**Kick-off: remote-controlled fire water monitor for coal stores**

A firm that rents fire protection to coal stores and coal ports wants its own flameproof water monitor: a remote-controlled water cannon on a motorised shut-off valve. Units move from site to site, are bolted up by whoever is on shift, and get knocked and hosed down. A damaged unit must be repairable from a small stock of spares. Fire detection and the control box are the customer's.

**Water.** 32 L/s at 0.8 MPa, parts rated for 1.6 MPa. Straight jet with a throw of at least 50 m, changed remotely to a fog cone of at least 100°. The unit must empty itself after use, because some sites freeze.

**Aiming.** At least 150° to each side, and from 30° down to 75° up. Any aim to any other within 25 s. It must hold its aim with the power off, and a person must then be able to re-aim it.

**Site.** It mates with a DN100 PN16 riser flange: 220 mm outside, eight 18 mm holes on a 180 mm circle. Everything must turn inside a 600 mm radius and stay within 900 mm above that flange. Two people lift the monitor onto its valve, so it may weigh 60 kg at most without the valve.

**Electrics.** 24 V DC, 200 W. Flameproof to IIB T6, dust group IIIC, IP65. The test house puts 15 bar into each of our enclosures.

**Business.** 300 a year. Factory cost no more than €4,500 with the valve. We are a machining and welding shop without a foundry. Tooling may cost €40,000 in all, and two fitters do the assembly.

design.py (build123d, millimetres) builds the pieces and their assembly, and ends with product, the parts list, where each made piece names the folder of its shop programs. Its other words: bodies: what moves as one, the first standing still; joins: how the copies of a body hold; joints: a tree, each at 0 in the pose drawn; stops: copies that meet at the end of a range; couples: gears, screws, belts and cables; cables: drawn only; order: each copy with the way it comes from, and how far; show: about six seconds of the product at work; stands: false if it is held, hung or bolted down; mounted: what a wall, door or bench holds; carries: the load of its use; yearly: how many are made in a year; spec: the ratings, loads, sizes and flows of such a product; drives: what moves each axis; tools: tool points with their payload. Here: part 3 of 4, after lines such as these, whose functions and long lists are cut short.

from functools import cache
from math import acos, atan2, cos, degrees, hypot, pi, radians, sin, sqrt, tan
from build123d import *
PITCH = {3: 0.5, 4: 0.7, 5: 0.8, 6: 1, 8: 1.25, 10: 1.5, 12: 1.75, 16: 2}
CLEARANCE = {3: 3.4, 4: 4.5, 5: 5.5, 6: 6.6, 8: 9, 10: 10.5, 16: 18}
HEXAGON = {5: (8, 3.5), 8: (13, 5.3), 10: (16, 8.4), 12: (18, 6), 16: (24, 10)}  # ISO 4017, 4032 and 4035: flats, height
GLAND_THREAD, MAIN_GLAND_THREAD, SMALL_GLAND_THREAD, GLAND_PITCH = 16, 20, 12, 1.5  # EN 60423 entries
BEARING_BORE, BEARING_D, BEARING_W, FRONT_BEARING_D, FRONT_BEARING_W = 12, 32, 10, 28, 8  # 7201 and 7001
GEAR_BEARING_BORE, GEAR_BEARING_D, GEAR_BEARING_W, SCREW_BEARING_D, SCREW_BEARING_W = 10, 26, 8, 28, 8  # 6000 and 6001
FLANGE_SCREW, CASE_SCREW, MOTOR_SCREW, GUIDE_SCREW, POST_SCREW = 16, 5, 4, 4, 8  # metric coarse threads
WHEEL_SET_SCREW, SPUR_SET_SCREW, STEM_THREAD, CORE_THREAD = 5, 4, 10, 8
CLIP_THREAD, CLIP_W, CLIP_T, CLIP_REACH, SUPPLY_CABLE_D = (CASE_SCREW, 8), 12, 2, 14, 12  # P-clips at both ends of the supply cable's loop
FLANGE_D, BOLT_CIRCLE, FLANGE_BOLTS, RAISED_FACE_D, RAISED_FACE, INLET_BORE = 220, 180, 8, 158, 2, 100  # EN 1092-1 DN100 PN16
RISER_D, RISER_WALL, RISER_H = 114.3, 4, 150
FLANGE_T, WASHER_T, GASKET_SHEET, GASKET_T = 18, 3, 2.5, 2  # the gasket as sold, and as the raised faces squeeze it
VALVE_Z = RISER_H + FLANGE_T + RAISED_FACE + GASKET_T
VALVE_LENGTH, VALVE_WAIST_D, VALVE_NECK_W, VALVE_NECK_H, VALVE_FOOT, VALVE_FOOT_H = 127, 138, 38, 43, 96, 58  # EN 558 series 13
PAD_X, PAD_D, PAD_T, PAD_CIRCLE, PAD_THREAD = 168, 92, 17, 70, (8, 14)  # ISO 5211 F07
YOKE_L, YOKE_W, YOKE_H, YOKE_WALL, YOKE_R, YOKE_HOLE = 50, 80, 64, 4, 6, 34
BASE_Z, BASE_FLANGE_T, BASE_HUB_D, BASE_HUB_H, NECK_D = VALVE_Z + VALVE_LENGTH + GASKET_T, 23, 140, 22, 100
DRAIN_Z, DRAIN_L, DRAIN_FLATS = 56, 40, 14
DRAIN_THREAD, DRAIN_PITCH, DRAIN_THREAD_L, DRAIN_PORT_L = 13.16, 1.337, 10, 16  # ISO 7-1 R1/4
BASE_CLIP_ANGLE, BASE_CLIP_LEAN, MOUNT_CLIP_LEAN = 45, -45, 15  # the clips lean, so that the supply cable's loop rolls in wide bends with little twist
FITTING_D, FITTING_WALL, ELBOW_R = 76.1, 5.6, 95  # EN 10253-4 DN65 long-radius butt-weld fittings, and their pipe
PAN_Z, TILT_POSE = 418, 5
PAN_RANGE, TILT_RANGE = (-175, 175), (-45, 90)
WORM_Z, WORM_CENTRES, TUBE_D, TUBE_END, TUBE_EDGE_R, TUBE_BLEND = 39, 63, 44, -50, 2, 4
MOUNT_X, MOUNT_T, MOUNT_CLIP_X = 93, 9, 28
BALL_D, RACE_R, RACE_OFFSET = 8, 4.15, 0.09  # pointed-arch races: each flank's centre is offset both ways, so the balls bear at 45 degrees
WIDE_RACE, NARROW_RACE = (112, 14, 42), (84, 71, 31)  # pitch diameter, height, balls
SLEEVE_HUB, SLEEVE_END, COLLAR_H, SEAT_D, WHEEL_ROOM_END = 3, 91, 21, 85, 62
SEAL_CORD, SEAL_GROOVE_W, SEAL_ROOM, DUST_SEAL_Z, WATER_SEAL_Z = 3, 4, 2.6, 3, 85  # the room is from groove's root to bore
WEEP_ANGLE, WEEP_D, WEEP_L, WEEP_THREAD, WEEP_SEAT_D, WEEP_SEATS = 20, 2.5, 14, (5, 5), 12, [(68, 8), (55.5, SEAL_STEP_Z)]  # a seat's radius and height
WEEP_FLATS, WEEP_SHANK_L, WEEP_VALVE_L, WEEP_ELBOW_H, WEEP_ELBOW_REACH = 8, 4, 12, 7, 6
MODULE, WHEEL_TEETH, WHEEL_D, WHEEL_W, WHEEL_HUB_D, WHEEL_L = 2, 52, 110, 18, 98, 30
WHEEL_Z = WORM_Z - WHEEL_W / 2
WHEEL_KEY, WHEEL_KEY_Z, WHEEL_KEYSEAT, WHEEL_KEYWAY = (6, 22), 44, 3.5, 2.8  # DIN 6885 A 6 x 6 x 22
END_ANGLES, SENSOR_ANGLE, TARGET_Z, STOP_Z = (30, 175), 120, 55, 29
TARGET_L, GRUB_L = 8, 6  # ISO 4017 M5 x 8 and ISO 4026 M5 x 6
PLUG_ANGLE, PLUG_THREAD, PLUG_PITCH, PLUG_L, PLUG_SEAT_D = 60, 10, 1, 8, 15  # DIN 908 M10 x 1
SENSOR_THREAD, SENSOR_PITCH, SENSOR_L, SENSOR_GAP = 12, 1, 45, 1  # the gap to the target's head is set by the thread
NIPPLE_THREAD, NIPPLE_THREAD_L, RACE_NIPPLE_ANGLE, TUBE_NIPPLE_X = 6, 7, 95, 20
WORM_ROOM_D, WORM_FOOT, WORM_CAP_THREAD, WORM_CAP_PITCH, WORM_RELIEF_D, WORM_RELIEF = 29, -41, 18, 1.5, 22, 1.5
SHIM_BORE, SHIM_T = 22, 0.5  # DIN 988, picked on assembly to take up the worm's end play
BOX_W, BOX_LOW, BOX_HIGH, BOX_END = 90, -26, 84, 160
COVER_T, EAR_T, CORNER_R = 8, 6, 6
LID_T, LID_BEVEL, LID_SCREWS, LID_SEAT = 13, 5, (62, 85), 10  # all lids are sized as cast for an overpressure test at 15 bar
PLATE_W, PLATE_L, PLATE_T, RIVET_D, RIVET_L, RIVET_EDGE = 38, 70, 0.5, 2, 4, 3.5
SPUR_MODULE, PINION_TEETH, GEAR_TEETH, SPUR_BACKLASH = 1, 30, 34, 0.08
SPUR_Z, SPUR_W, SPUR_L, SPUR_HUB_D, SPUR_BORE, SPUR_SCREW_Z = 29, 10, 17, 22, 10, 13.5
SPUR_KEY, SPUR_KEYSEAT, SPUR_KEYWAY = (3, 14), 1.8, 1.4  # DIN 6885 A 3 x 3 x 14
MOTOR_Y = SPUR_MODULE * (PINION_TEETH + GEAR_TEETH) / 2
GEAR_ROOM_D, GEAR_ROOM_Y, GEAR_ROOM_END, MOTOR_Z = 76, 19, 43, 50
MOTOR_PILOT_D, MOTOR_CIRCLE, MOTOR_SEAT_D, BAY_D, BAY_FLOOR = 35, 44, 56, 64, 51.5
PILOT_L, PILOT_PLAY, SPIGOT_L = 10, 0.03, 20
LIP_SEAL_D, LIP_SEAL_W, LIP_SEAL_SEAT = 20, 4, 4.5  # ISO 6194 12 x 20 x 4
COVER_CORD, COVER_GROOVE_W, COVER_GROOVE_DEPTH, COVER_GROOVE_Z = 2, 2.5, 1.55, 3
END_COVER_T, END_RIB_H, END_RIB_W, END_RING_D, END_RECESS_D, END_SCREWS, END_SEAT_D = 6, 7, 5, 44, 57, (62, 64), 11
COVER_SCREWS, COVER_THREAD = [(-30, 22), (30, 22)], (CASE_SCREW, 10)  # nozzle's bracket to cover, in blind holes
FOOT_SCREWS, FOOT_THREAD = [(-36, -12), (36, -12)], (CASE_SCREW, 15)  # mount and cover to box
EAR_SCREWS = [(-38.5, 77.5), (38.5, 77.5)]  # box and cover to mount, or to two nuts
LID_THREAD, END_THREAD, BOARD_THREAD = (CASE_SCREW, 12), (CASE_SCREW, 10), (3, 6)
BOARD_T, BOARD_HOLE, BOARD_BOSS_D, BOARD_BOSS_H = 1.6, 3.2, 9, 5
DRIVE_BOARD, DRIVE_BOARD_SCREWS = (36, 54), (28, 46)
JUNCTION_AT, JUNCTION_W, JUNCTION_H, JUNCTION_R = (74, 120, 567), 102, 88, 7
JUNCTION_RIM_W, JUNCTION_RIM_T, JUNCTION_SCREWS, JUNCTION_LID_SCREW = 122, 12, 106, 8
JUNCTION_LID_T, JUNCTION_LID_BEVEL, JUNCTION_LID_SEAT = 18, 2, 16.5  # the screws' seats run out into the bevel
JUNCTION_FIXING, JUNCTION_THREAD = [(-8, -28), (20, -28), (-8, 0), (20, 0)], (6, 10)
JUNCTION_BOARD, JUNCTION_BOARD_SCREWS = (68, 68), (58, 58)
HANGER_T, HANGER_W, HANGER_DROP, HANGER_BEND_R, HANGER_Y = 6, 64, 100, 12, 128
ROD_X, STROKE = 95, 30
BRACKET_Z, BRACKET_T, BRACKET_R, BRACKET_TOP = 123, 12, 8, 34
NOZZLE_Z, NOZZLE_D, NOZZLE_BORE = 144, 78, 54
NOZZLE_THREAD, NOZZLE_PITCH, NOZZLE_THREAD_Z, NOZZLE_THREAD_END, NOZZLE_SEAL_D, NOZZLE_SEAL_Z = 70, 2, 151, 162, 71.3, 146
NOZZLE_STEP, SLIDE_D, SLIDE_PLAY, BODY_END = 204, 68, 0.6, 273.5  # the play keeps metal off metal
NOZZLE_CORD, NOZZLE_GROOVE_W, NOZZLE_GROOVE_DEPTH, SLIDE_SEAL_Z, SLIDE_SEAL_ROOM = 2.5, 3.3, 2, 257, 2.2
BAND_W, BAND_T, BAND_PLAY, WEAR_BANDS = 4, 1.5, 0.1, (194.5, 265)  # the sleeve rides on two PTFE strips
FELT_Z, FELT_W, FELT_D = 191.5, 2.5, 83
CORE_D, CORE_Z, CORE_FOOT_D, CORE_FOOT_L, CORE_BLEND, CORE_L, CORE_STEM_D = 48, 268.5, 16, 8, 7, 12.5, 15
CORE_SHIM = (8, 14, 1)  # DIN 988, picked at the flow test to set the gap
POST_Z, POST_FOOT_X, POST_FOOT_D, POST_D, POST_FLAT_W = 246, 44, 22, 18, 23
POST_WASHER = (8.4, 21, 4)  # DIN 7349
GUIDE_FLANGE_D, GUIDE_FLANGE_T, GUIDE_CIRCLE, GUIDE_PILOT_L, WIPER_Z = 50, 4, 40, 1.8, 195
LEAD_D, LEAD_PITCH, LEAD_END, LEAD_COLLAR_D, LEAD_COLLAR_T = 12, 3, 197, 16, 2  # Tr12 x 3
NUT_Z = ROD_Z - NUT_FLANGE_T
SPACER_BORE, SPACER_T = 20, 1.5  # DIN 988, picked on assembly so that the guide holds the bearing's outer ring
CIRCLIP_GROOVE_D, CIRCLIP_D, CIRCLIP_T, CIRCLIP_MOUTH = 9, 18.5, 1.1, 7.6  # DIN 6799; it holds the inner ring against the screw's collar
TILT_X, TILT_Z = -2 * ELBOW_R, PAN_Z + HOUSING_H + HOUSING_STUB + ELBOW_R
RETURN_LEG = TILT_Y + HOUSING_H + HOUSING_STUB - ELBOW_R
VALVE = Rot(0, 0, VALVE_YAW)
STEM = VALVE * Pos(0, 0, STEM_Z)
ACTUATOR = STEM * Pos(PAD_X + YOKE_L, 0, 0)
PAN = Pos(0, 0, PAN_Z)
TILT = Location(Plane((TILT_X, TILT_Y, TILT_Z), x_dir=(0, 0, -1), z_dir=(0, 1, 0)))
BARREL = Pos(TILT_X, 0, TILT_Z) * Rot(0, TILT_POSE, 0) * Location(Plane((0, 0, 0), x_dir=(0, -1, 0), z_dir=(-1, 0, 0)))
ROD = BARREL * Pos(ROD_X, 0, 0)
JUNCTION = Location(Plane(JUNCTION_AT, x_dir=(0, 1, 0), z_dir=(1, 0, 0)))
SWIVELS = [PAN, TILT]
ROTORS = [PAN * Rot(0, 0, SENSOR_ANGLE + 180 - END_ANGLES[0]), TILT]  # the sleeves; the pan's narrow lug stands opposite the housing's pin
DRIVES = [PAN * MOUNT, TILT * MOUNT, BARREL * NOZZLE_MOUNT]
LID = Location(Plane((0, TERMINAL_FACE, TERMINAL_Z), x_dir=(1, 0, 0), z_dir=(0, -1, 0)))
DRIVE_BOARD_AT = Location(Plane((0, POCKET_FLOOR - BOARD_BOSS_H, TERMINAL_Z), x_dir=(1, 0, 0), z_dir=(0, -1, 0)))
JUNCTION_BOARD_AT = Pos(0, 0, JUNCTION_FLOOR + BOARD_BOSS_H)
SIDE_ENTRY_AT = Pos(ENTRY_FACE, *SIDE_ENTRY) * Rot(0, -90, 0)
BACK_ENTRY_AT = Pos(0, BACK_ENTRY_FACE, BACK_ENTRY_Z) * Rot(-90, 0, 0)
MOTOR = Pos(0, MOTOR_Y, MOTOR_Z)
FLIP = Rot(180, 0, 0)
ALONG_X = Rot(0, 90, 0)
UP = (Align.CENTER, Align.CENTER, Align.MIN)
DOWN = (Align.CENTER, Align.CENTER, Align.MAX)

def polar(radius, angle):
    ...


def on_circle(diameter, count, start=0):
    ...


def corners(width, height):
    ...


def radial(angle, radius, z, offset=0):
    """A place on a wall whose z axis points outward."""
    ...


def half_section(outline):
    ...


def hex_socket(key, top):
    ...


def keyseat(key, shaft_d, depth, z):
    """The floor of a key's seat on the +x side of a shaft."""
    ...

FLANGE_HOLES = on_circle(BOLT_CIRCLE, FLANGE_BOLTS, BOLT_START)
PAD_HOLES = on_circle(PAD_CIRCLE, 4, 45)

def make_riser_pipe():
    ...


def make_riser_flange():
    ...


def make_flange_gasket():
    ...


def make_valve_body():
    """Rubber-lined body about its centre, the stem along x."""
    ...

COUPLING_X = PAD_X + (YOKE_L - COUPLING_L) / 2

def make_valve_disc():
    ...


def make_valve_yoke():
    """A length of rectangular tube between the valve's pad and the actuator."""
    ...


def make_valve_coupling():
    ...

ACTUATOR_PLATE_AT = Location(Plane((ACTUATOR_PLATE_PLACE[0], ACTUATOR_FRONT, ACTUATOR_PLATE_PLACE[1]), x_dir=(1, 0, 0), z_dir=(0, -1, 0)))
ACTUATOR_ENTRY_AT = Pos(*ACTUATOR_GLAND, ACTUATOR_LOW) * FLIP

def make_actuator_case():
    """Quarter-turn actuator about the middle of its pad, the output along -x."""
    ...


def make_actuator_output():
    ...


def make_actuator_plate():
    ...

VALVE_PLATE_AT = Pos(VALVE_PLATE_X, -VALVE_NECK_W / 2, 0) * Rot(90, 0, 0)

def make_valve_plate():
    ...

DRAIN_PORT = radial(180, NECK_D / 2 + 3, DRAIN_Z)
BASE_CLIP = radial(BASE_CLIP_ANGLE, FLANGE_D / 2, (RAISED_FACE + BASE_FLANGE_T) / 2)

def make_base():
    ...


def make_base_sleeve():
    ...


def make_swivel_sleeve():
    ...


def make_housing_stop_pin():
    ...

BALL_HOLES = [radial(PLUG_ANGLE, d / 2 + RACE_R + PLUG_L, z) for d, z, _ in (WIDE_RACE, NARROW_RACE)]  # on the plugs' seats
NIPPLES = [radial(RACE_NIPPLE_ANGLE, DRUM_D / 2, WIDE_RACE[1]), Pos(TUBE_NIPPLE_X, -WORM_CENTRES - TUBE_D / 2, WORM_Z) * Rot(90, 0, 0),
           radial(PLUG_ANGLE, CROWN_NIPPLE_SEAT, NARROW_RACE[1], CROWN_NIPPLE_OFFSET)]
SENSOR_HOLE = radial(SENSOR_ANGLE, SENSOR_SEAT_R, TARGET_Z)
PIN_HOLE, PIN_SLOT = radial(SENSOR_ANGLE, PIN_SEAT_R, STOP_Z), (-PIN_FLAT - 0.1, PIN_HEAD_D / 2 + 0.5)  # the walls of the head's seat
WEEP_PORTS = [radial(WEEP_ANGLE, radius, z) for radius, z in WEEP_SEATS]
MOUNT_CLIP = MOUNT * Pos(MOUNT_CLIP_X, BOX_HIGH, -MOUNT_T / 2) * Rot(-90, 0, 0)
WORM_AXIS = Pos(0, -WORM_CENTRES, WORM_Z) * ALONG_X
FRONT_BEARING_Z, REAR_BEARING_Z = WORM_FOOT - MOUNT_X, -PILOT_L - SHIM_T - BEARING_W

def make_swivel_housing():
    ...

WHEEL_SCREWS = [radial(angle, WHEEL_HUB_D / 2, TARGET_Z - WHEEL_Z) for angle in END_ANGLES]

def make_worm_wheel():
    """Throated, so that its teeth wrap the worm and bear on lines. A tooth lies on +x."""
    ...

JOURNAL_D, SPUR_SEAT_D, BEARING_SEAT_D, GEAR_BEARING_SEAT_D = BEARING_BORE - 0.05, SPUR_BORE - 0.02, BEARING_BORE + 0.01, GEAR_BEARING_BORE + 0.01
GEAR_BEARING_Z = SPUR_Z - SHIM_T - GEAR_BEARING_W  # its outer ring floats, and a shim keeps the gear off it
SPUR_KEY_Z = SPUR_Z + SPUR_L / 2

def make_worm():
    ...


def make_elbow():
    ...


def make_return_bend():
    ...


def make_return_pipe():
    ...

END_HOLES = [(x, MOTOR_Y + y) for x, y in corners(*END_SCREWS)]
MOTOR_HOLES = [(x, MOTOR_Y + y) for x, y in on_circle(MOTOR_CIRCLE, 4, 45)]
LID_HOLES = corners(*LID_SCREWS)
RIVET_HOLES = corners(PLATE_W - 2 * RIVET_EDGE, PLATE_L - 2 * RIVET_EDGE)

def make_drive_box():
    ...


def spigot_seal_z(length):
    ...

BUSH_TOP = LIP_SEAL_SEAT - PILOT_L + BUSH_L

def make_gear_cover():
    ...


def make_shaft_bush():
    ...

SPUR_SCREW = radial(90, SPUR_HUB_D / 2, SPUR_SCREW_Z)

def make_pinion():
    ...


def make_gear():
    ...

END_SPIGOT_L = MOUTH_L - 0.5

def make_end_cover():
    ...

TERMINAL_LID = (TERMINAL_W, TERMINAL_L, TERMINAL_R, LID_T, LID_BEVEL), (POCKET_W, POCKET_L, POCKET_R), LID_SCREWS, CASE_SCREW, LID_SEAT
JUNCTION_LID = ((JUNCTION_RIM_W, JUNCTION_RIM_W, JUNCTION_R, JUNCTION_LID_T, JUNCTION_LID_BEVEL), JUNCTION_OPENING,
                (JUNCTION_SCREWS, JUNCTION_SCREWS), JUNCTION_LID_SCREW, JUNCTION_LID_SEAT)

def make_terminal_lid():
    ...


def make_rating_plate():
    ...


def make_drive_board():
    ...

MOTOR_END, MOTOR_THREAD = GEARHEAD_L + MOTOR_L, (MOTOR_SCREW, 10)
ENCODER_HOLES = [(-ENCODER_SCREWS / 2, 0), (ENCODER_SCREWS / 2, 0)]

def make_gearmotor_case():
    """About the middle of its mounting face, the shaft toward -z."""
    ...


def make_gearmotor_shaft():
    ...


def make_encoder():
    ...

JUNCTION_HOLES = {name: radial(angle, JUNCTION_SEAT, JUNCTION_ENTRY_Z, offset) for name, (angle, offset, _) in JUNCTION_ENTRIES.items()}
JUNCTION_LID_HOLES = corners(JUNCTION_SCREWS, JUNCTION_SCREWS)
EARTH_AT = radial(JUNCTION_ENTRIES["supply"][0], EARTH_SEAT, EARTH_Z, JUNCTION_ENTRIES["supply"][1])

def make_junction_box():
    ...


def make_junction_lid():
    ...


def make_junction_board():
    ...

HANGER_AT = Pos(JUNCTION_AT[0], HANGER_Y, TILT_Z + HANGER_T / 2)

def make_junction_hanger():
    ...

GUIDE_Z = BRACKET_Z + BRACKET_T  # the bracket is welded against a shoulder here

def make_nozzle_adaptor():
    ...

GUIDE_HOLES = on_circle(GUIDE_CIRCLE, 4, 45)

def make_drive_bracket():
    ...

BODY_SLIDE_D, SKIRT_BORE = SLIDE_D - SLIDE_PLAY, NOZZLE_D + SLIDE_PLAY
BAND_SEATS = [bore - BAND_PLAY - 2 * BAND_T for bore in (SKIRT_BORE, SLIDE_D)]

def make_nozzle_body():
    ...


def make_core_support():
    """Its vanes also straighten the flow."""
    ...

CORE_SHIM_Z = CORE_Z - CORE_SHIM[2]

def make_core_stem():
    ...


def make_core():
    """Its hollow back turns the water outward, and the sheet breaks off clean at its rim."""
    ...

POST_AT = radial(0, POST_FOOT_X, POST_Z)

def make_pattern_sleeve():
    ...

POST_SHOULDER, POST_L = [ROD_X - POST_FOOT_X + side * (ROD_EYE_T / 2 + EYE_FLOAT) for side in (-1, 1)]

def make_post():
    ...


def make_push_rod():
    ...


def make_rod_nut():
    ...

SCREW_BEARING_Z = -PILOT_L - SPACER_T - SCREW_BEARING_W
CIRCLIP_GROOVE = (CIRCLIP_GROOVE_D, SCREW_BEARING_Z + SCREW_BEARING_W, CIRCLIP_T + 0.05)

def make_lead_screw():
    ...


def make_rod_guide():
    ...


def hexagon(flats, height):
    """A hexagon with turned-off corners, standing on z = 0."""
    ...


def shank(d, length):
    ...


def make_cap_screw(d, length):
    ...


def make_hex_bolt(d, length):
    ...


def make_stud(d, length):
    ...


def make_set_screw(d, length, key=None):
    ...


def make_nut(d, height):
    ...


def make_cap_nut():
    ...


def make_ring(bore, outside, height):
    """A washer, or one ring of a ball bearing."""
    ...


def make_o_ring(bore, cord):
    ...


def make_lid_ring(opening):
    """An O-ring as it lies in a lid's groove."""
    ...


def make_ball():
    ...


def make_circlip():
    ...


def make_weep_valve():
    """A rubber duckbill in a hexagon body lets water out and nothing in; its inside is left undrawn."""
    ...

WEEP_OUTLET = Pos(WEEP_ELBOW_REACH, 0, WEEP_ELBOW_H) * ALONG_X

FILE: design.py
def make_weep_elbow():
    """It hangs the pan's drain valve under the race, so that the water's own head opens it."""
    with BuildPart() as elbow:
        revolve(shank(WEEP_THREAD[0], WEEP_SHANK_L))
        add(hexagon(WEEP_FLATS, WEEP_ELBOW_H - WEEP_FLATS / 2))
        with Locations(WEEP_OUTLET):
            Box(WEEP_FLATS, WEEP_FLATS, WEEP_ELBOW_REACH + WEEP_FLATS / 2, align=DOWN)
            Cylinder(WEEP_THREAD[0] / 2, WEEP_THREAD[1], align=DOWN, mode=Mode.SUBTRACT)
        with Locations((0, 0, -WEEP_SHANK_L)):
            Cylinder(WEEP_D / 2, WEEP_SHANK_L + WEEP_ELBOW_H + WEEP_D / 2, align=UP, mode=Mode.SUBTRACT)
    return elbow.part


def make_shaft_seal():
    """Its lip points away from the box."""
    with BuildPart() as seal:
        revolve(half_section([(LIP_SEAL_D, 0), (LIP_SEAL_D, LIP_SEAL_W), (BEARING_BORE + 1.5, LIP_SEAL_W), (JOURNAL_D - 0.4, 1.2), (BEARING_BORE + 1, 0.4), (BEARING_BORE + 3, 0.4),
                              (BEARING_BORE + 4, LIP_SEAL_W - 1.5), (LIP_SEAL_D - 2.4, LIP_SEAL_W - 1.5), (LIP_SEAL_D - 2.4, 0)]))
    return seal.part


def make_drain_valve():
    """Open while the line is at rest, shut by its pressure; its inside is left undrawn."""
    with BuildPart() as valve:
        revolve(shank(DRAIN_THREAD, DRAIN_THREAD_L))
        add(hexagon(DRAIN_FLATS, 10))
        Cylinder(DRAIN_FLATS / 2 - 0.5, DRAIN_L, align=UP)
        chamfer(valve.edges().group_by(Axis.Z)[-1], 1)
        with Locations((0, 0, DRAIN_L)):
            Hole(3, 10)
    return valve.part


CLIP_EYE = Pos(0, -CLIP_REACH, SUPPLY_CABLE_D / 2 + CLIP_T) * ALONG_X  # on the cable's axis


def make_cable_clip():
    with BuildPart() as clip:
        with BuildSketch():
            Circle(CLIP_W / 2)
            Rectangle(CLIP_W, CLIP_REACH, align=(Align.CENTER, Align.MAX))
            Circle(CLEARANCE[CASE_SCREW] / 2, mode=Mode.SUBTRACT)
        extrude(amount=CLIP_T)
        with Locations(CLIP_EYE):
            Cylinder(SUPPLY_CABLE_D / 2 + CLIP_T - 0.2, CLIP_W)
            Cylinder(SUPPLY_CABLE_D / 2 + 0.1, CLIP_W, mode=Mode.SUBTRACT)
    return clip.part


def make_key(key, shaft_d, depth):
    with BuildPart() as bar:
        extrude(keyseat((key[0] - 0.02, key[1] - 0.1), shaft_d, depth, 0), key[0])
    return bar.part


def make_rivet():
    with BuildPart() as rivet:
        revolve(half_section([(0, 1.3), (2, 1.1), (3.2, 0.5), (3.6, 0), (RIVET_D + 0.06, 0), (RIVET_D + 0.06, 0.6 - RIVET_L), (RIVET_D - 0.4, -RIVET_L), (0, -RIVET_L)]))
    return rivet.part


def make_grease_nipple():
    with BuildPart() as nipple:
        add(hexagon(7, 3))
        revolve(shank(NIPPLE_THREAD, 5))
        revolve(half_section([(0, 3), (5, 3), (4.4, 6), (6.4, 7.5), (6.4, 8.5), (4, 10.5), (0, 10.5)]))
    return nipple.part

def make_limit_switch():
    """About its sensing face, the cable leaving along z."""
    with BuildPart() as switch:
        Cylinder(SENSOR_THREAD / 2, SENSOR_L, align=UP)
    return switch.part


GLANDS = {GLAND_THREAD: (20, 40, 8.4), MAIN_GLAND_THREAD: (25, 44, 12.4), SMALL_GLAND_THREAD: (15, 26, 4.4)}  # flats, height, cable bore
GLAND_THREAD_L = 9


@cache
def make_gland(thread, height=None):
    flats, full, bore = GLANDS[thread]
    height = height or full
    with BuildPart() as gland:
        revolve(shank(thread, GLAND_THREAD_L))
        add(hexagon(flats, 0.18 * height))
        revolve(half_section([(0, 0), (flats - 1, 0), (flats - 1, 0.85 * height), (bore + 5, height), (0, height)]))
        with Locations((0, 0, 0.52 * height)):
            add(hexagon(flats, 0.28 * height))
        Hole(bore / 2)
    return gland.part


def make_collar_plug(d, length):
    with BuildPart() as plug:
        revolve(shank(d, length))
        revolve(half_section([(0, 0), (d + 4, 0), (d + 4, 2), (d + 2, 3), (0, 3)]))
        extrude(hex_socket(d / 2, 3), -6, mode=Mode.SUBTRACT)
    return plug.part


# ================================================================ places of the copies
def at_each(frames, *places):
    return [frame * place for frame in frames for place in places]


def spots(points, z=0, turn=Location()):
    return [Pos(x, y, z) * turn for x, y in points]


def ball_angles(race):
    """How far each ball has rolled from its filling hole, the first one furthest."""
    count = race[2]
    return [360 * (count - k - 1) / count for k in range(count)]


BALLS = [Pos(*polar(race[0] / 2, PLUG_ANGLE + angle), race[1]) for race in (WIDE_RACE, NARROW_RACE) for angle in ball_angles(race)]
WORM_CAP_L, WORM_CAP_KEY = 8, 8  # DIN 906
SENSOR_AT = radial(SENSOR_ANGLE, SEAT_D / 2 + TARGET_L + HEXAGON[WHEEL_SET_SCREW][1] + SENSOR_GAP, TARGET_Z)
# One target marks both ends of the pan, so the pan wheel's other screw lies flush. The tilt has two.
ENDS = ((0, 0), (1, 0), (1, 1))
TARGET_PLACES = [ROTORS[n] * radial(END_ANGLES[k], SEAT_D / 2 + TARGET_L, TARGET_Z) for n, k in ENDS]
WEEP_PLACES = [PAN * WEEP_PORTS[0] * WEEP_OUTLET, PAN * WEEP_PORTS[1], *at_each([TILT], *WEEP_PORTS)]
GRUB_PLACE = ROTORS[0] * radial(END_ANGLES[1], SEAT_D / 2 + GRUB_L, TARGET_Z)
BASE = VALVE * Pos(0, 0, BASE_Z)
CLIP_PLACES = [BASE * BASE_CLIP * Rot(0, 0, BASE_CLIP_LEAN), PAN * MOUNT_CLIP * Rot(0, 0, MOUNT_CLIP_LEAN)]
EARTH_WASHER = (5.3, 10, 1)
PINION_TURN = Rot(0, 0, 90)
SPURS = [Pos(0, 0, SPUR_Z), Pos(0, MOTOR_Y, SPUR_Z) * PINION_TURN]
VALVE_INNER = (VALVE_Z + RAISED_FACE + FLANGE_T, VALVE_Z + VALVE_LENGTH - RAISED_FACE - FLANGE_T)
GLAND_PLACES = [DRIVES[0] * BACK_ENTRY_AT, DRIVES[1] * SIDE_ENTRY_AT, DRIVES[2] * SIDE_ENTRY_AT, *[JUNCTION * JUNCTION_HOLES[name] for name in ("pan", "tilt", "nozzle")]]
PLUG_PLACES = [DRIVES[0] * SIDE_ENTRY_AT, DRIVES[1] * BACK_ENTRY_AT, DRIVES[2] * BACK_ENTRY_AT]
SMALL_GLAND_PLACES = [JUNCTION * JUNCTION_HOLES[name] for name in ("pan switch", "tilt switch")]
ACTUATOR_GLAND_H = 28


def placed(piece, places):
    return [place * piece for place in places]


if __name__ == "__main__":
    assembly = Compound(children=[
        Location() * make_riser_pipe(),  # Riser pipe-1
        VALVE * Pos(0, 0, RISER_H) * make_riser_flange(),  # Riser flange-1
        *placed(make_flange_gasket(), [VALVE * Pos(0, 0, z - GASKET_T / 2) for z in (VALVE_Z, BASE_Z)]),  # Flange gasket
        STEM * make_valve_body(),  # Valve body-1
        STEM * make_valve_disc(),  # Valve disc-1
        STEM * VALVE_PLATE_AT * make_valve_plate(),  # Valve plate-1
        STEM * Pos(PAD_X + YOKE_L / 2, 0, 0) * make_valve_yoke(),  # Valve yoke-1
        STEM * Pos(COUPLING_X, 0, 0) * ALONG_X * make_valve_coupling(),  # Valve coupling-1
        ACTUATOR * make_actuator_case(),  # Actuator case-1
        ACTUATOR * make_actuator_output(),  # Actuator output-1
        ACTUATOR * ACTUATOR_PLATE_AT * make_actuator_plate(),  # Actuator plate-1
        ACTUATOR * ACTUATOR_ENTRY_AT * make_gland(GLAND_THREAD, ACTUATOR_GLAND_H),  # Actuator gland-1
        *placed(make_hex_bolt(8, 16), at_each([STEM * Pos(PAD_X + YOKE_WALL, 0, 0) * ALONG_X, ACTUATOR * Pos(-YOKE_WALL, 0, 0) * Rot(0, -90, 0)], *spots(PAD_HOLES))),  # Yoke bolt
        *placed(make_stud(16, 110), at_each([VALVE], *spots(FLANGE_HOLES, VALVE_INNER[0] + 17))),  # Flange stud
        *placed(make_hex_bolt(16, 70), at_each([VALVE], *spots(FLANGE_HOLES, BASE_Z + BASE_FLANGE_T))),  # Flange bolt
        *placed(make_ring(17, 30, WASHER_T), at_each([VALVE], *spots(FLANGE_HOLES, RISER_H, FLIP), *spots(FLANGE_HOLES, VALVE_INNER[1], FLIP))),  # Flange washer
        *placed(make_nut(16, 14.8), at_each([VALVE], *spots(FLANGE_HOLES, VALVE_INNER[0]), *spots(FLANGE_HOLES, RISER_H - WASHER_T, FLIP), *spots(FLANGE_HOLES, VALVE_INNER[1] - WASHER_T, FLIP))),  # Flange nut
        BASE * make_base(),  # Base-1
        BASE * DRAIN_PORT * make_drain_valve(),  # Drain valve-1
        *placed(make_cable_clip(), CLIP_PLACES),  # Cable clip
        *placed(make_cap_screw(5, 8), at_each(CLIP_PLACES, Pos(0, 0, CLIP_T))),  # Clip screw
        ROTORS[0] * make_base_sleeve(),  # Base sleeve-1
        ROTORS[1] * make_swivel_sleeve(),  # Swivel sleeve-1
        *placed(make_swivel_housing(), SWIVELS),  # Swivel housing
        *placed(make_worm_wheel(), at_each(ROTORS, Pos(0, 0, WHEEL_Z))),  # Worm wheel
        *placed(make_key(WHEEL_KEY, SEAT_D, WHEEL_KEYSEAT), at_each(ROTORS, Pos(0, 0, WHEEL_KEY_Z))),  # Wheel key
        GRUB_PLACE * make_set_screw(WHEEL_SET_SCREW, GRUB_L),  # Wheel screw-1
        *placed(make_hex_bolt(WHEEL_SET_SCREW, TARGET_L), TARGET_PLACES),  # Target screw
        *placed(make_housing_stop_pin(), at_each(SWIVELS, PIN_HOLE)),  # Housing stop pin
        PAN * WEEP_PORTS[0] * make_weep_elbow(),  # Weep elbow-1
        *placed(make_weep_valve(), WEEP_PLACES),  # Weep valve
        *placed(make_o_ring(107.5, SEAL_CORD), at_each(ROTORS, Pos(0, 0, DUST_SEAL_Z + SEAL_GROOVE_W / 2))),  # Dust seal
        *placed(make_o_ring(71, SEAL_CORD), at_each(ROTORS, Pos(0, 0, WATER_SEAL_Z + SEAL_GROOVE_W / 2))),  # Water seal
        *placed(make_ball(), at_each(SWIVELS, *BALLS)),  # Ball
        *placed(make_collar_plug(PLUG_THREAD, PLUG_L), at_each(SWIVELS, *BALL_HOLES)),  # Ball plug
        *placed(make_grease_nipple(), at_each(SWIVELS, *NIPPLES)),  # Grease nipple
        *placed(make_limit_switch(), at_each(SWIVELS, SENSOR_AT)),  # Limit switch
        *placed(make_nut(SENSOR_THREAD, HEXAGON[SENSOR_THREAD][1]), at_each(SWIVELS, SENSOR_HOLE)),  # Switch nut
        *placed(make_worm(), DRIVES[:2]),  # Worm
        *placed(make_ring(BEARING_BORE, 17.4, FRONT_BEARING_W), at_each(DRIVES[:2], Pos(0, 0, FRONT_BEARING_Z))),  # Front bearing inner ring
        *placed(make_ring(17.5, FRONT_BEARING_D, FRONT_BEARING_W), at_each(DRIVES[:2], Pos(0, 0, FRONT_BEARING_Z))),  # Front bearing outer ring
        *placed(make_ring(BEARING_BORE, 18.4, BEARING_W), at_each(DRIVES[:2], Pos(0, 0, REAR_BEARING_Z))),  # Rear bearing inner ring
        *placed(make_ring(18.5, BEARING_D, BEARING_W), at_each(DRIVES[:2], Pos(0, 0, REAR_BEARING_Z))),  # Rear bearing outer ring
        *placed(make_ring(SHIM_BORE, BEARING_D - 0.15, SHIM_T), at_each(DRIVES[:2], Pos(0, 0, -PILOT_L - SHIM_T))),  # Bearing shim
        *placed(make_set_screw(WORM_CAP_THREAD, WORM_CAP_L, WORM_CAP_KEY), at_each(SWIVELS, WORM_AXIS * Pos(0, 0, TUBE_END) * FLIP)),  # Worm plug
        *placed(make_elbow(), [Pos(0, 0, TILT_Z - ELBOW_R) * Rot(0, 0, 90), BARREL * Location(Plane((-ELBOW_R, 0, 0), x_dir=(0, 0, 1), z_dir=(1, 0, 0)))]),  # Elbow
        Pos(0, ELBOW_R, TILT_Z) * Rot(-90, 0, 0) * make_return_pipe(),  # Return pipe-1
        Pos(0, ELBOW_R + RETURN_LEG, TILT_Z) * make_return_bend(),  # Return bend-1
        *placed(make_gear_cover(), DRIVES),  # Gear cover
        *placed(make_shaft_bush(), at_each(DRIVES, Pos(0, 0, BUSH_TOP) * FLIP)),  # Shaft bush
        *placed(make_shaft_seal(), at_each(DRIVES, Pos(0, 0, LIP_SEAL_SEAT - LIP_SEAL_W - PILOT_L))),  # Shaft seal
        *placed(make_o_ring(28.6, COVER_CORD), at_each(DRIVES, Pos(0, 0, -spigot_seal_z(PILOT_L)))),  # Pilot ring
        *placed(make_o_ring(72.6, COVER_CORD), at_each(DRIVES, Pos(0, GEAR_ROOM_Y, COVER_T + spigot_seal_z(SPIGOT_L)))),  # Gear cover ring
        *placed(make_cap_screw(5, 20), at_each(DRIVES[2:], *spots(COVER_SCREWS, -BRACKET_T, FLIP))),  # Cover screw
        *placed(make_ring(GEAR_BEARING_BORE, 15.1, GEAR_BEARING_W), at_each(DRIVES, Pos(0, 0, GEAR_BEARING_Z))),  # Gear bearing inner ring
        *placed(make_ring(15.2, GEAR_BEARING_D, GEAR_BEARING_W), at_each(DRIVES, Pos(0, 0, GEAR_BEARING_Z))),  # Gear bearing outer ring
        *placed(make_ring(SPUR_BORE + 0.05, 16, SHIM_T), at_each(DRIVES, Pos(0, 0, SPUR_Z - SHIM_T))),  # Gear shim
        *placed(make_gear(), at_each(DRIVES, SPURS[0])),  # Gear
        *placed(make_pinion(), at_each(DRIVES, SPURS[1])),  # Pinion
        *placed(make_key(SPUR_KEY, SPUR_BORE, SPUR_KEYSEAT), at_each(DRIVES, Pos(0, 0, SPUR_KEY_Z))),  # Gear key
        *placed(make_set_screw(4, 6), at_each(DRIVES, *[spur * SPUR_SCREW for spur in SPURS])),  # Gear screw
        *placed(make_drive_box(), DRIVES),  # Drive box
        *placed(make_cap_screw(5, 30), [drive * spot for drive, plate in zip(DRIVES, (MOUNT_T, MOUNT_T, BRACKET_T)) for spot in spots(FOOT_SCREWS, -plate, FLIP)]),  # Foot screw
        *placed(make_cap_screw(5, 20), at_each(DRIVES, *spots(EAR_SCREWS, COVER_T + EAR_T))),  # Ear screw
        *placed(make_nut(5, 4.7), at_each(DRIVES[2:], *spots(EAR_SCREWS, 0, FLIP))),  # Ear nut
        DRIVES[0] * MOTOR * make_gearmotor_case(),  # Fast gearmotor-1
        DRIVES[0] * MOTOR * PINION_TURN * make_gearmotor_shaft(),  # Fast motor shaft-1
        *placed(make_gearmotor_case(), at_each(DRIVES[1:], MOTOR)),  # Slow gearmotor
        *placed(make_gearmotor_shaft(), at_each(DRIVES[1:], MOTOR * PINION_TURN)),  # Slow motor shaft
        *placed(make_cap_screw(4, 16), at_each(DRIVES, *spots(MOTOR_HOLES, GEAR_ROOM_END, FLIP))),  # Motor screw
        *placed(make_encoder(), at_each(DRIVES, MOTOR * Pos(0, 0, MOTOR_END))),  # Encoder
        *placed(make_cap_screw(3, 6), at_each(DRIVES, *[MOTOR * spot for spot in spots(ENCODER_HOLES, MOTOR_END + 1.5)])),  # Encoder screw
        *placed(make_end_cover(), at_each(DRIVES, Pos(0, 0, BOX_END))),  # End cover
        *placed(make_o_ring(64.6, COVER_CORD), at_each(DRIVES, Pos(0, MOTOR_Y, BOX_END - spigot_seal_z(END_SPIGOT_L)))),  # End cover ring
        *placed(make_cap_screw(5, 14), at_each(DRIVES, *spots(END_HOLES, BOX_END + END_COVER_T))),  # End screw
        *placed(make_drive_board(), at_each(DRIVES, DRIVE_BOARD_AT)),  # Drive board
        *placed(make_cap_screw(3, 6), at_each(at_each(DRIVES, DRIVE_BOARD_AT), *spots(corners(*DRIVE_BOARD_SCREWS), BOARD_T)) + at_each([JUNCTION * JUNCTION_BOARD_AT], *spots(corners(*JUNCTION_BOARD_SCREWS), BOARD_T))),  # Board screw
        *placed(make_terminal_lid(), at_each(DRIVES, LID)),  # Terminal lid
        *placed(make_lid_ring(TERMINAL_LID[1]), at_each(DRIVES, LID * Pos(0, 0, COVER_GROOVE_DEPTH / 2))),  # Terminal lid ring
        *placed(make_cap_screw(5, 20), at_each(at_each(DRIVES, LID), *spots(LID_HOLES, LID_SEAT))),  # Lid screw
        *placed(make_rating_plate(), at_each(DRIVES, LID * Pos(0, 0, LID_T))),  # Rating plate
        *placed(make_rivet(), at_each(at_each(DRIVES, LID), *spots(RIVET_HOLES, LID_T + PLATE_T))),  # Plate rivet
        *placed(make_gland(GLAND_THREAD), GLAND_PLACES),  # Cable gland
        *placed(make_collar_plug(GLAND_THREAD, GLAND_THREAD_L), PLUG_PLACES),  # Entry plug
        HANGER_AT * make_junction_hanger(),  # Junction hanger-1
        JUNCTION * make_junction_box(),  # Junction box-1
        *placed(make_cap_screw(6, 14), at_each([JUNCTION], *spots(JUNCTION_FIXING, -HANGER_T, FLIP))),  # Junction screw
        JUNCTION * JUNCTION_BOARD_AT * make_junction_board(),  # Junction board-1
        JUNCTION * Pos(0, 0, JUNCTION_H) * make_junction_lid(),  # Junction lid-1
        JUNCTION * Pos(0, 0, JUNCTION_H + COVER_GROOVE_DEPTH / 2) * make_lid_ring(JUNCTION_LID[1]),  # Junction lid ring-1
        *placed(make_cap_screw(JUNCTION_LID_SCREW, 30), at_each([JUNCTION], *spots(JUNCTION_LID_HOLES, JUNCTION_H + JUNCTION_LID_SEAT))),  # Junction lid screw
        JUNCTION * JUNCTION_HOLES["supply"] * make_gland(MAIN_GLAND_THREAD),  # Supply gland-1
        *placed(make_gland(SMALL_GLAND_THREAD), SMALL_GLAND_PLACES),  # Switch gland
        JUNCTION * EARTH_AT * make_ring(*EARTH_WASHER),  # Earth washer-1
        JUNCTION * EARTH_AT * Pos(0, 0, EARTH_WASHER[2]) * make_cap_screw(5, 8),  # Earth screw-1
        BARREL * make_nozzle_adaptor(),  # Nozzle adaptor-1
        DRIVES[2] * make_drive_bracket(),  # Drive bracket-1
        BARREL * Pos(0, 0, NOZZLE_SEAL_Z + NOZZLE_GROOVE_W / 2) * make_o_ring(67, NOZZLE_CORD),  # Adaptor seal-1
        BARREL * make_nozzle_body(),  # Nozzle body-1
        BARREL * Pos(0, 0, NOZZLE_THREAD_END) * make_core_support(),  # Core support-1
        BARREL * make_core_stem(),  # Core stem-1
        BARREL * Pos(0, 0, NOZZLE_THREAD_END) * FLIP * make_nut(10, HEXAGON[10][1]),  # Stem nut-1
        BARREL * Pos(0, 0, CORE_SHIM_Z) * make_ring(CORE_SHIM[0] + 0.05, *CORE_SHIM[1:]),  # Core shim-1
        BARREL * Pos(0, 0, CORE_Z) * make_core(),  # Core-1
        BARREL * Pos(0, 0, CORE_Z + CORE_L) * make_cap_nut(),  # Core nut-1
        BARREL * Pos(0, 0, SLIDE_SEAL_Z + NOZZLE_GROOVE_W / 2) * make_o_ring(63, NOZZLE_CORD),  # Sleeve seal-1
        BARREL * Pos(0, 0, WEAR_BANDS[0]) * make_ring(BAND_SEATS[0], SKIRT_BORE - BAND_PLAY, BAND_W),  # Rear wear band-1
        BARREL * Pos(0, 0, WEAR_BANDS[1]) * make_ring(BAND_SEATS[1], SLIDE_D - BAND_PLAY, BAND_W),  # Front wear band-1
        BARREL * make_pattern_sleeve(),  # Pattern sleeve-1
        BARREL * Pos(0, 0, FELT_Z) * make_ring(NOZZLE_D - 0.4, FELT_D, FELT_W),  # Skirt wiper-1
        BARREL * POST_AT * make_post(),  # Post-1
        BARREL * POST_AT * Pos(0, 0, POST_L) * make_ring(*POST_WASHER),  # Post washer-1
        BARREL * POST_AT * Pos(0, 0, POST_L + POST_WASHER[2]) * make_cap_screw(8, 70),  # Post screw-1
        ROD * make_push_rod(),  # Push rod-1
        ROD * Pos(0, 0, NUT_Z) * make_rod_nut(),  # Rod nut-1
        DRIVES[2] * make_lead_screw(),  # Lead screw-1
        DRIVES[2] * Pos(0, 0, SCREW_BEARING_Z) * make_ring(BEARING_BORE, 17.1, SCREW_BEARING_W),  # Screw bearing inner ring-1
        DRIVES[2] * Pos(0, 0, SCREW_BEARING_Z) * make_ring(17.2, SCREW_BEARING_D, SCREW_BEARING_W),  # Screw bearing outer ring-1
        DRIVES[2] * Pos(0, 0, CIRCLIP_GROOVE[1]) * make_circlip(),  # Screw circlip-1
        DRIVES[2] * Pos(0, 0, -PILOT_L - SPACER_T) * make_ring(SPACER_BORE, SCREW_BEARING_D - 0.15, SPACER_T),  # Bearing spacer-1
        ROD * make_rod_guide(),  # Rod guide-1
        ROD * Pos(0, 0, WIPER_Z + COVER_GROOVE_W / 2) * make_o_ring(19.6, COVER_CORD),  # Rod wiper-1
        *placed(make_cap_screw(4, 12), at_each([ROD], *spots(GUIDE_HOLES, GUIDE_Z + GUIDE_FLANGE_T))),  # Guide screw
    ])


# ================================================================ the product
RED, BLUE, DARK_BLUE = "#951e28 paint", "#3f9bd8 paint", "#26394a paint"
STAINLESS, CAST_ALUMINIUM, BRONZE = "stainless steel 304", "aluminium A356", "phosphor bronze"


def made(name, material, finish):
    return {name: {"folder": name.lower().replace(" ", "_"), "material": material, "finish": finish}}


def bought(name, what, finish="stainless steel", **more):
    return {name: {"bought": what, "finish": finish, **more}}


def thread(male, d, pitch, start, end):
    return {"male": male, "d": d, "pitch": pitch, "from": list(start), "to": list(end)}


def shank_thread(d, pitch, length):
    return [thread(True, d, pitch, (0, 0, 0), (0, 0, -length))]


def point(frame, *at):
    return [round(v, 3) for v in (frame * Pos(*at)).position]


def way(frame, *along):
    return [round(v, 5) for v in (frame * Pos(*along)).position - frame.position]


def names(piece, first, last=None):
    return [f"{piece}-{k}" for k in range(first, (last or first) + 1)]


def share(piece, n, each):
    """The copies of a piece that belong to the nth of several like units."""
    return names(piece, (n - 1) * each + 1, n * each)


def gearmotor(name, shaft, watts, ratio, grams):
    # One 60 mm frame for all three, with its face and keyed shaft made to order and the encoder's magnet on its tail
    what = f"planetary gear motor 24 V DC {watts} W {MOTOR_RPM} rpm {ratio}:1"
    threads = [thread(False, MOTOR_SCREW, PITCH[MOTOR_SCREW], (x, y, 0), (x, y, MOTOR_THREAD[1])) for x, y in on_circle(MOTOR_CIRCLE, 4, 45)]
    threads += [thread(False, 3, PITCH[3], (x, y, MOTOR_END), (x, y, MOTOR_END - BOARD_THREAD[1])) for x, y in ENCODER_HOLES]
    return bought(name, what, "black paint", material="steel", grams=grams, threads=threads) | bought(shaft, what, "steel", material="steel", grams=33)


def gland(name, size, finish, grams):
    return bought(name, f"flameproof cable gland M{size}x{GLAND_PITCH}", finish, material="brass", grams=grams, threads=shank_thread(size, GLAND_PITCH, GLAND_THREAD_L))


def bearing_rings(end, what, *grams):
    return {f"{end} bearing {ring} ring": {"bought": f"stainless {what}", "finish": "stainless steel", "material": "stainless steel 420", "grams": mass}
            for ring, mass in zip(("inner", "outer"), grams)}


def o_ring(name, size):
    return bought(name, f"ORING {size}", "black rubber", material="rubber NBR")


MOTOR_RPM, PAN_GEARHEAD, SLOW_GEARHEAD = 3000, 15, 43
BUTTERFLY = "double-flanged rubber-lined butterfly valve DN100 PN16"
QUARTER_TURN = "flameproof quarter-turn worm actuator Ex d IIB T6, Ex tb IIIC, IP65, 24 V DC 15 W 100 N m with limit switches"
WEEP_SHANK = shank_thread(WEEP_THREAD[0], PITCH[WEEP_THREAD[0]], WEEP_SHANK_L)
PIECES = (

    made("Riser pipe", "mild steel S235", "#6f6d6c paint") | made("Valve yoke", "mild steel S235", "#d5d8d6 paint") | made("Valve coupling", STAINLESS, "stainless steel")
    | made("Base", STAINLESS, RED) | made("Base sleeve", STAINLESS, RED) | made("Swivel sleeve", STAINLESS, RED) | made("Swivel housing", STAINLESS, RED)
    | made("Housing stop pin", "stainless steel 420", "stainless steel") | made("Worm", STAINLESS, "stainless steel") | made("Return pipe", STAINLESS, RED)
    | made("Gear cover", CAST_ALUMINIUM, RED) | made("Shaft bush", BRONZE, "bronze") | made("Gear", "steel C45", "blackened steel") | made("Pinion", "steel C45", "blackened steel")
    | made("Drive box", CAST_ALUMINIUM, RED) | made("End cover", CAST_ALUMINIUM, RED) | made("Terminal lid", CAST_ALUMINIUM, RED)
    | made("Rating plate", "aluminium 5052-H32", "aluminium") | made("Drive board", "FR4", "green") | made("Junction board", "FR4", "green")
    | made("Junction hanger", STAINLESS, RED) | made("Junction box", CAST_ALUMINIUM, "#3a3c3d paint") | made("Junction lid", CAST_ALUMINIUM, "#3a3c3d paint")
    | made("Nozzle adaptor", STAINLESS, RED) | made("Drive bracket", STAINLESS, RED) | made("Nozzle body", "aluminium 6061-T6", "#77726f anodised aluminium")
    | made("Core support", "aluminium 6063-T6", "aluminium") | made("Core stem", STAINLESS, "stainless steel") | made("Core", STAINLESS, "stainless steel")
    | made("Pattern sleeve", "aluminium 6061-T6", "#77726f anodised aluminium") | made("Post", "aluminium 6061-T6", "#2c302c anodised aluminium")
    | made("Push rod", STAINLESS, "stainless steel") | made("Rod nut", BRONZE, "bronze") | made("Lead screw", STAINLESS, "stainless steel") | made("Rod guide", "aluminium 6061-T6", RED)
    | bought("Riser flange", "slip-on plate flange DN100 PN16", "#8b8b89 paint", material="mild steel S235", grams=3760)
    | bought("Elbow", "butt-weld elbow 90 degrees, long radius, DN65 76.1 x 5.6", RED, material=STAINLESS, grams=1460)
    | bought("Return bend", "butt-weld return bend 180 degrees, long radius, DN65 76.1 x 5.6", RED, material=STAINLESS, grams=2920)
    | bought("Worm wheel", f"throated bronze worm wheel module {MODULE}, {WHEEL_TEETH} teeth, centres {WORM_CENTRES}, finish-bored", "bronze", material=BRONZE, grams=670,
             threads=[thread(False, WHEEL_SET_SCREW, PITCH[WHEEL_SET_SCREW], point(hole, 0, 0, 0), point(hole, 0, 0, (SEAT_D - WHEEL_HUB_D) / 2)) for hole in WHEEL_SCREWS])
    | bought("Drain valve", "automatic drain valve R1/4, shuts at 0.3 bar", "#3b3630 brass", material="brass", grams=45, threads=shank_thread(DRAIN_THREAD, DRAIN_PITCH, DRAIN_THREAD_L))
    | bought("Cable clip", f"rubber-lined P-clip DIN 3016 {SUPPLY_CABLE_D} mm", material=STAINLESS, grams=6) | bought("Clip screw", "ISO4762 M5x8")
    | bought("Flange gasket", "full-face flange gasket DN100 PN16", "black rubber", material="rubber EPDM", grams=60)
    | bought("Valve body", BUTTERFLY, DARK_BLUE, material="ductile iron", grams=12500,
             threads=[thread(False, 8, PITCH[8], (PAD_X, y, z), (PAD_X - PAD_T, y, z)) for y, z in PAD_HOLES])
    | bought("Valve disc", BUTTERFLY, material=STAINLESS, grams=1050)
    | bought("Valve plate", "self-adhesive rating plate of the valve", "#4d5d78 paint", material="aluminium", grams=1.2)
    | bought("Actuator case", QUARTER_TURN, BLUE, material="aluminium", grams=3700,
             threads=[*[thread(False, 8, PITCH[8], (0, y, z), (PAD_THREAD[1], y, z)) for y, z in PAD_HOLES],
                      thread(False, GLAND_THREAD, GLAND_PITCH, point(ACTUATOR_ENTRY_AT, 0, 0, 0), point(ACTUATOR_ENTRY_AT, 0, 0, -12))])
    | bought("Actuator output", QUARTER_TURN, "steel", material="steel", grams=270)
    | bought("Actuator plate", "self-adhesive rating plate of the actuator", "#dcdcdc paint", material="aluminium", grams=6)
    | gland("Actuator gland", GLAND_THREAD, "#77777a paint", 45) | gland("Cable gland", GLAND_THREAD, "#6b6640 brass", 70)
    | gland("Supply gland", MAIN_GLAND_THREAD, "#6b6640 brass", 110) | gland("Switch gland", SMALL_GLAND_THREAD, "#6b6640 brass", 35)
    | bought("Entry plug", "flameproof stopping plug M16x1.5", "#6b6640 brass", material="brass", grams=21, threads=shank_thread(GLAND_THREAD, GLAND_PITCH, GLAND_THREAD_L))
    | bought("Yoke bolt", "ISO4017 M8x16", "zinc steel") | bought("Flange stud", "ROD M16x110", "blackened steel") | bought("Flange bolt", "ISO4017 M16x70", "blackened steel")
    | bought("Flange washer", "ISO7089 M16", "#5f6163 steel") | bought("Flange nut", "ISO4032 M16", "#5f6163 steel")
    | bought("Wheel key", "parallel key DIN 6885 A 6x6x22", material=STAINLESS, grams=6) | bought("Gear key", "parallel key DIN 6885 A 3x3x14", "steel", material="steel C45", grams=1)
    | bought("Wheel screw", "ISO4026 M5x6", "blackened steel") | bought("Target screw", "ISO4017 M5x8", "zinc steel") | bought("Gear screw", "ISO4026 M4x6", "blackened steel")
    | bought("Weep valve", "one-way duckbill drain valve M5, IP66, opens at 1 mbar", material=STAINLESS, grams=4, threads=WEEP_SHANK)
    | bought("Weep elbow", "swivel elbow M5 male to M5 female", material=STAINLESS, grams=6,
             threads=[*WEEP_SHANK, thread(False, WEEP_THREAD[0], PITCH[WEEP_THREAD[0]], point(WEEP_OUTLET, 0, 0, 0), point(WEEP_OUTLET, 0, 0, -WEEP_THREAD[1]))])
    | o_ring("Dust seal", "107.5x3") | o_ring("Water seal", "71x3") | o_ring("Gear cover ring", "72.6x2") | o_ring("End cover ring", "64.6x2")
    | o_ring("Adaptor seal", "67x2.5") | o_ring("Sleeve seal", "63x2.5") | o_ring("Rod wiper", "19.6x2") | o_ring("Pilot ring", "28.6x2")
    | bought("Shaft seal", "radial shaft seal 12x20x4 NBR", "black rubber", material="rubber NBR", grams=2)
    | bought("Rear wear band", "PTFE guide strip 4 x 1.5, 240 long", "#5a4a3a plastic", material="PTFE", grams=3, flexible=True)
    | bought("Front wear band", "PTFE guide strip 4 x 1.5, 207 long", "#5a4a3a plastic", material="PTFE", grams=3, flexible=True)
    | bought("Skirt wiper", "oiled felt ring 78x83x2.5", "grey felt", material="felt", grams=0.6)
    | bought("Terminal lid ring", "O-ring 86 x 2 NBR", "black rubber", material="rubber NBR", grams=1)
    | bought("Junction lid ring", "O-ring 124 x 2 NBR", "black rubber", material="rubber NBR", grams=1)
    | bought("Ball", f"BALL {BALL_D}", material="stainless steel 420")
    | bought("Ball plug", "screw plug with collar DIN 908 M10x1", material=STAINLESS, grams=7, threads=shank_thread(PLUG_THREAD, PLUG_PITCH, PLUG_L))
    | bought("Grease nipple", "grease nipple DIN 71412 A M6", material=STAINLESS, grams=3, threads=shank_thread(NIPPLE_THREAD, PITCH[6], 5))
    | bought("Limit switch", "flameproof inductive proximity switch Ex d IIB T6, M12x1, 24 V PNP, flush mounting, range 4 mm, with potted lead", material=STAINLESS, grams=30,
             threads=[thread(True, SENSOR_THREAD, SENSOR_PITCH, (0, 0, SENSOR_L), (0, 0, 0))])
    | bought("Switch nut", "ISO4035 M12x1")
    | bearing_rings("Front", "angular contact ball bearing 7001 B 12x28x8", 7, 14) | bearing_rings("Rear", "angular contact ball bearing 7201 B 12x32x10", 11, 26)
    | bearing_rings("Gear", "sealed deep groove ball bearing 6000-2RS 10x26x8", 6, 13) | bearing_rings("Screw", "sealed deep groove ball bearing 6001-2RS 12x28x8", 7, 15)
    | bought("Worm plug", "hexagon socket pipe plug DIN 906 M18x1.5", RED, material=STAINLESS, grams=13, threads=shank_thread(WORM_CAP_THREAD, WORM_CAP_PITCH, WORM_CAP_L))
    | gearmotor("Fast gearmotor", "Fast motor shaft", 60, PAN_GEARHEAD, 1150) | gearmotor("Slow gearmotor", "Slow motor shaft", 60, SLOW_GEARHEAD, 1150)
    | bought("Bearing shim", "shim ring DIN 988 22x32x0.5", material=STAINLESS, grams=1.6) | bought("Gear shim", "shim ring DIN 988 10x16x0.5", material=STAINLESS, grams=0.5)
    | bought("Bearing spacer", "shim ring DIN 988 20x28x1.5", material=STAINLESS, grams=3.5) | bought("Core shim", "shim ring DIN 988 8x14x1", material=STAINLESS, grams=0.8)
    | bought("Encoder", "multi-turn magnetic encoder 24 V RS-485 0.5 W", "black plastic", material="PBT-GF30", grams=25)
    | bought("Cover screw", "ISO4762 M5x20") | bought("Foot screw", "ISO4762 M5x30") | bought("Ear screw", "ISO4762 M5x20") | bought("Ear nut", "ISO4032 M5")
    | bought("End screw", "ISO4762 M5x14") | bought("Earth screw", "ISO4762 M5x8") | bought("Earth washer", "ISO7089 M5")
    | bought("Motor screw", "ISO4762 M4x16") | bought("Encoder screw", "ISO4762 M3x6") | bought("Board screw", "ISO4762 M3x6") | bought("Lid screw", "ISO4762 M5x20")
    | bought("Junction lid screw", "ISO4762 M8x30") | bought("Junction screw", "ISO4762 M6x14") | bought("Guide screw", "ISO4762 M4x12") | bought("Post screw", "ISO4762 M8x70")
    | bought("Post washer", "thick washer DIN 7349 8.4x21x4", "blackened steel", material=STAINLESS, grams=9)
    | bought("Plate rivet", "round-head grooved pin ISO 8746 2x4", material=STAINLESS, grams=0.2)
    | bought("Stem nut", "ISO4032 M10") | bought("Core nut", "DIN1587 M8") | bought("Screw circlip", f"DIN6799 {CIRCLIP_GROOVE_D}")
)
PIECES["Nozzle adaptor"]["threads"] = [thread(True, NOZZLE_THREAD, NOZZLE_PITCH, (0, 0, NOZZLE_THREAD_END), (0, 0, NOZZLE_SEAL_Z + NOZZLE_GROOVE_W))]
PIECES["Nozzle body"]["threads"] = [thread(False, NOZZLE_THREAD, NOZZLE_PITCH, (0, 0, NOZZLE_THREAD_Z), (0, 0, NOZZLE_THREAD_END + 1))]

AXES = ("pan", "tilt", "pattern")
MOTORS = [("Fast gearmotor-1", "Fast motor shaft-1"), ("Slow gearmotor-1", "Slow motor shaft-1"), ("Slow gearmotor-2", "Slow motor shaft-2")]
SHAFTS = ["Worm-1", "Worm-2", "Lead screw-1"]
SLEEVES = ["Base sleeve-1", "Swivel sleeve-1"]
INNER_RINGS = [*[[f"{end} bearing inner ring-{n}" for end in ("Front", "Rear", "Gear")] for n in (1, 2)], ["Screw bearing inner ring-1", "Gear bearing inner ring-3"]]
BALL_COUNT = len(BALLS)


def drive_case(n):
    each = {"Gear cover": 1, "Shaft bush": 1, "Shaft seal": 1, "Pilot ring": 1, "Gear cover ring": 1, "Drive box": 1, "Foot screw": 2, "Ear screw": 2, "Motor screw": 4,
            "Encoder": 1, "Encoder screw": 2, "End cover": 1, "End cover ring": 1, "End screw": 4, "Drive board": 1, "Board screw": 4, "Terminal lid": 1, "Terminal lid ring": 1,
            "Lid screw": 4, "Rating plate": 1, "Plate rivet": 4, "Cable gland": 1, "Entry plug": 1, "Gear bearing outer ring": 1}
    return [MOTORS[n - 1][0], *[copy for piece, count in each.items() for copy in share(piece, n, count)]]


def swivel_case(n):
    each = {"Swivel housing": 1, "Ball": BALL_COUNT, "Ball plug": 2, "Grease nipple": len(NIPPLES), "Housing stop pin": 1, "Limit switch": 1, "Switch nut": 1,
            "Front bearing outer ring": 1, "Rear bearing outer ring": 1, "Bearing shim": 1, "Worm plug": 1, "Weep valve": len(WEEP_PORTS)}
    return [copy for piece, count in each.items() for copy in share(piece, n, count)]


WHEEL_LOCKS = [["Target screw-1", "Wheel screw-1"], names("Target screw", 2, 3)]


def swivel_core(n):
    return [SLEEVES[n - 1], *[f"{piece}-{n}" for piece in ("Worm wheel", "Wheel key", "Dust seal", "Water seal")], *WHEEL_LOCKS[n - 1]]


BODIES = {
    "riser": ["Riser pipe-1"],
    "disc": ["Valve disc-1", "Valve coupling-1", "Actuator output-1"],
    "turret": [*swivel_case(1), *swivel_case(2), *drive_case(1), *drive_case(2), "Elbow-1", "Return pipe-1", "Return bend-1", "Junction hanger-1", "Junction box-1", "Junction board-1",
               "Junction lid-1", "Junction lid ring-1", *names("Junction screw", 1, 4), *share("Board screw", 4, 4), *names("Junction lid screw", 1, 4), *names("Cable gland", 4, 6),
               "Supply gland-1", *names("Switch gland", 1, 2), "Earth washer-1", "Earth screw-1", "Cable clip-2", "Clip screw-2", "Weep elbow-1"],
    "barrel": [*swivel_core(2), *drive_case(3), "Elbow-2", "Nozzle adaptor-1", "Drive bracket-1", "Adaptor seal-1", "Nozzle body-1", "Core support-1", "Core stem-1", "Stem nut-1",
               "Core shim-1", "Core-1", "Core nut-1", "Sleeve seal-1", "Rear wear band-1", "Front wear band-1", "Screw bearing outer ring-1", "Bearing spacer-1", "Rod guide-1", "Rod wiper-1",
               *names("Guide screw", 1, 4), *names("Cover screw", 1, 2), *names("Ear nut", 1, 2)],
    "sleeve": ["Pattern sleeve-1", "Skirt wiper-1", "Post-1", "Post washer-1", "Post screw-1", "Push rod-1", "Rod nut-1"],
}
CARRIERS = ("turret", "turret", "barrel")
JOINTS = [
    {"name": "valve", "type": "hinge", "on": "riser", "moves": "disc", "at": point(STEM, 0, 0, 0), "axis": way(STEM, 1, 0, 0), "range": [0, 90]},
    {"name": "pan", "type": "hinge", "on": "riser", "moves": "turret", "at": point(PAN, 0, 0, WORM_Z), "axis": [0, 0, 1], "range": list(PAN_RANGE)},
    {"name": "tilt", "type": "hinge", "on": "turret", "moves": "barrel", "at": point(TILT, 0, 0, WORM_Z), "axis": [0, 1, 0], "range": [end - TILT_POSE for end in TILT_RANGE]},
    {"name": "pattern", "type": "slide", "on": "barrel", "moves": "sleeve", "at": point(BARREL, 0, 0, POST_Z), "axis": way(BARREL, 0, 0, 1), "range": [-STROKE, 0]},
]
COUPLES = [
    {"follows": "pan shaft", "drive": "pan", "ratio": WHEEL_TEETH, "between": ["Worm-1", "Worm wheel-1"]},
    {"follows": "tilt shaft", "drive": "tilt", "ratio": -WHEEL_TEETH, "between": ["Worm-2", "Worm wheel-2"]},
    {"follows": "pattern shaft", "drive": "pattern", "ratio": 360 / LEAD_PITCH, "between": ["Lead screw-1", "Rod nut-1"]},
]
for n, (axis, frame, carrier) in enumerate(zip(AXES, DRIVES, CARRIERS), 1):
    BODIES[f"{axis} shaft"] = [SHAFTS[n - 1], f"Gear-{n}", f"Gear key-{n}", f"Gear screw-{2 * n - 1}", f"Gear shim-{n}", *INNER_RINGS[n - 1]]
    BODIES[f"{axis} rotor"] = [MOTORS[n - 1][1], f"Pinion-{n}", f"Gear screw-{2 * n}"]
    for part, y in (("shaft", 0), ("rotor", MOTOR_Y)):
        JOINTS.append({"name": f"{axis} {part}", "type": "hinge", "on": carrier, "moves": f"{axis} {part}", "at": point(frame, 0, y, SPUR_Z), "axis": way(frame, 0, 0, 1)})
    COUPLES.append({"follows": f"{axis} rotor", "drive": f"{axis} shaft", "ratio": -GEAR_TEETH / PINION_TEETH, "between": [f"Pinion-{n}", f"Gear-{n}"]})
BODIES["pattern shaft"].append("Screw circlip-1")

# All welds are TIG, made in jigs that hold the swivels by their bores. The fittings come bevelled, the other ends are bevelled at fit-up,
# and the waterway's welds are plain butts, fused right through 5.5 of wall; they are drawn flush
# Screws and nuts go in with thread locker, ball plugs, switches, drain and weep valves with sealant, the nozzle body and the worm plugs with grease; all are listed as plain threads
WELDS = [("Riser pipe-1", "Riser flange-1"), ("Base-1", "Base sleeve-1"), ("Swivel housing-1", "Elbow-1"), ("Elbow-1", "Return pipe-1"), ("Return pipe-1", "Return bend-1"),
         ("Return bend-1", "Swivel housing-2"), ("Return pipe-1", "Junction hanger-1"), ("Swivel sleeve-1", "Elbow-2"), ("Elbow-2", "Nozzle adaptor-1"), ("Nozzle adaptor-1", "Drive bracket-1")]
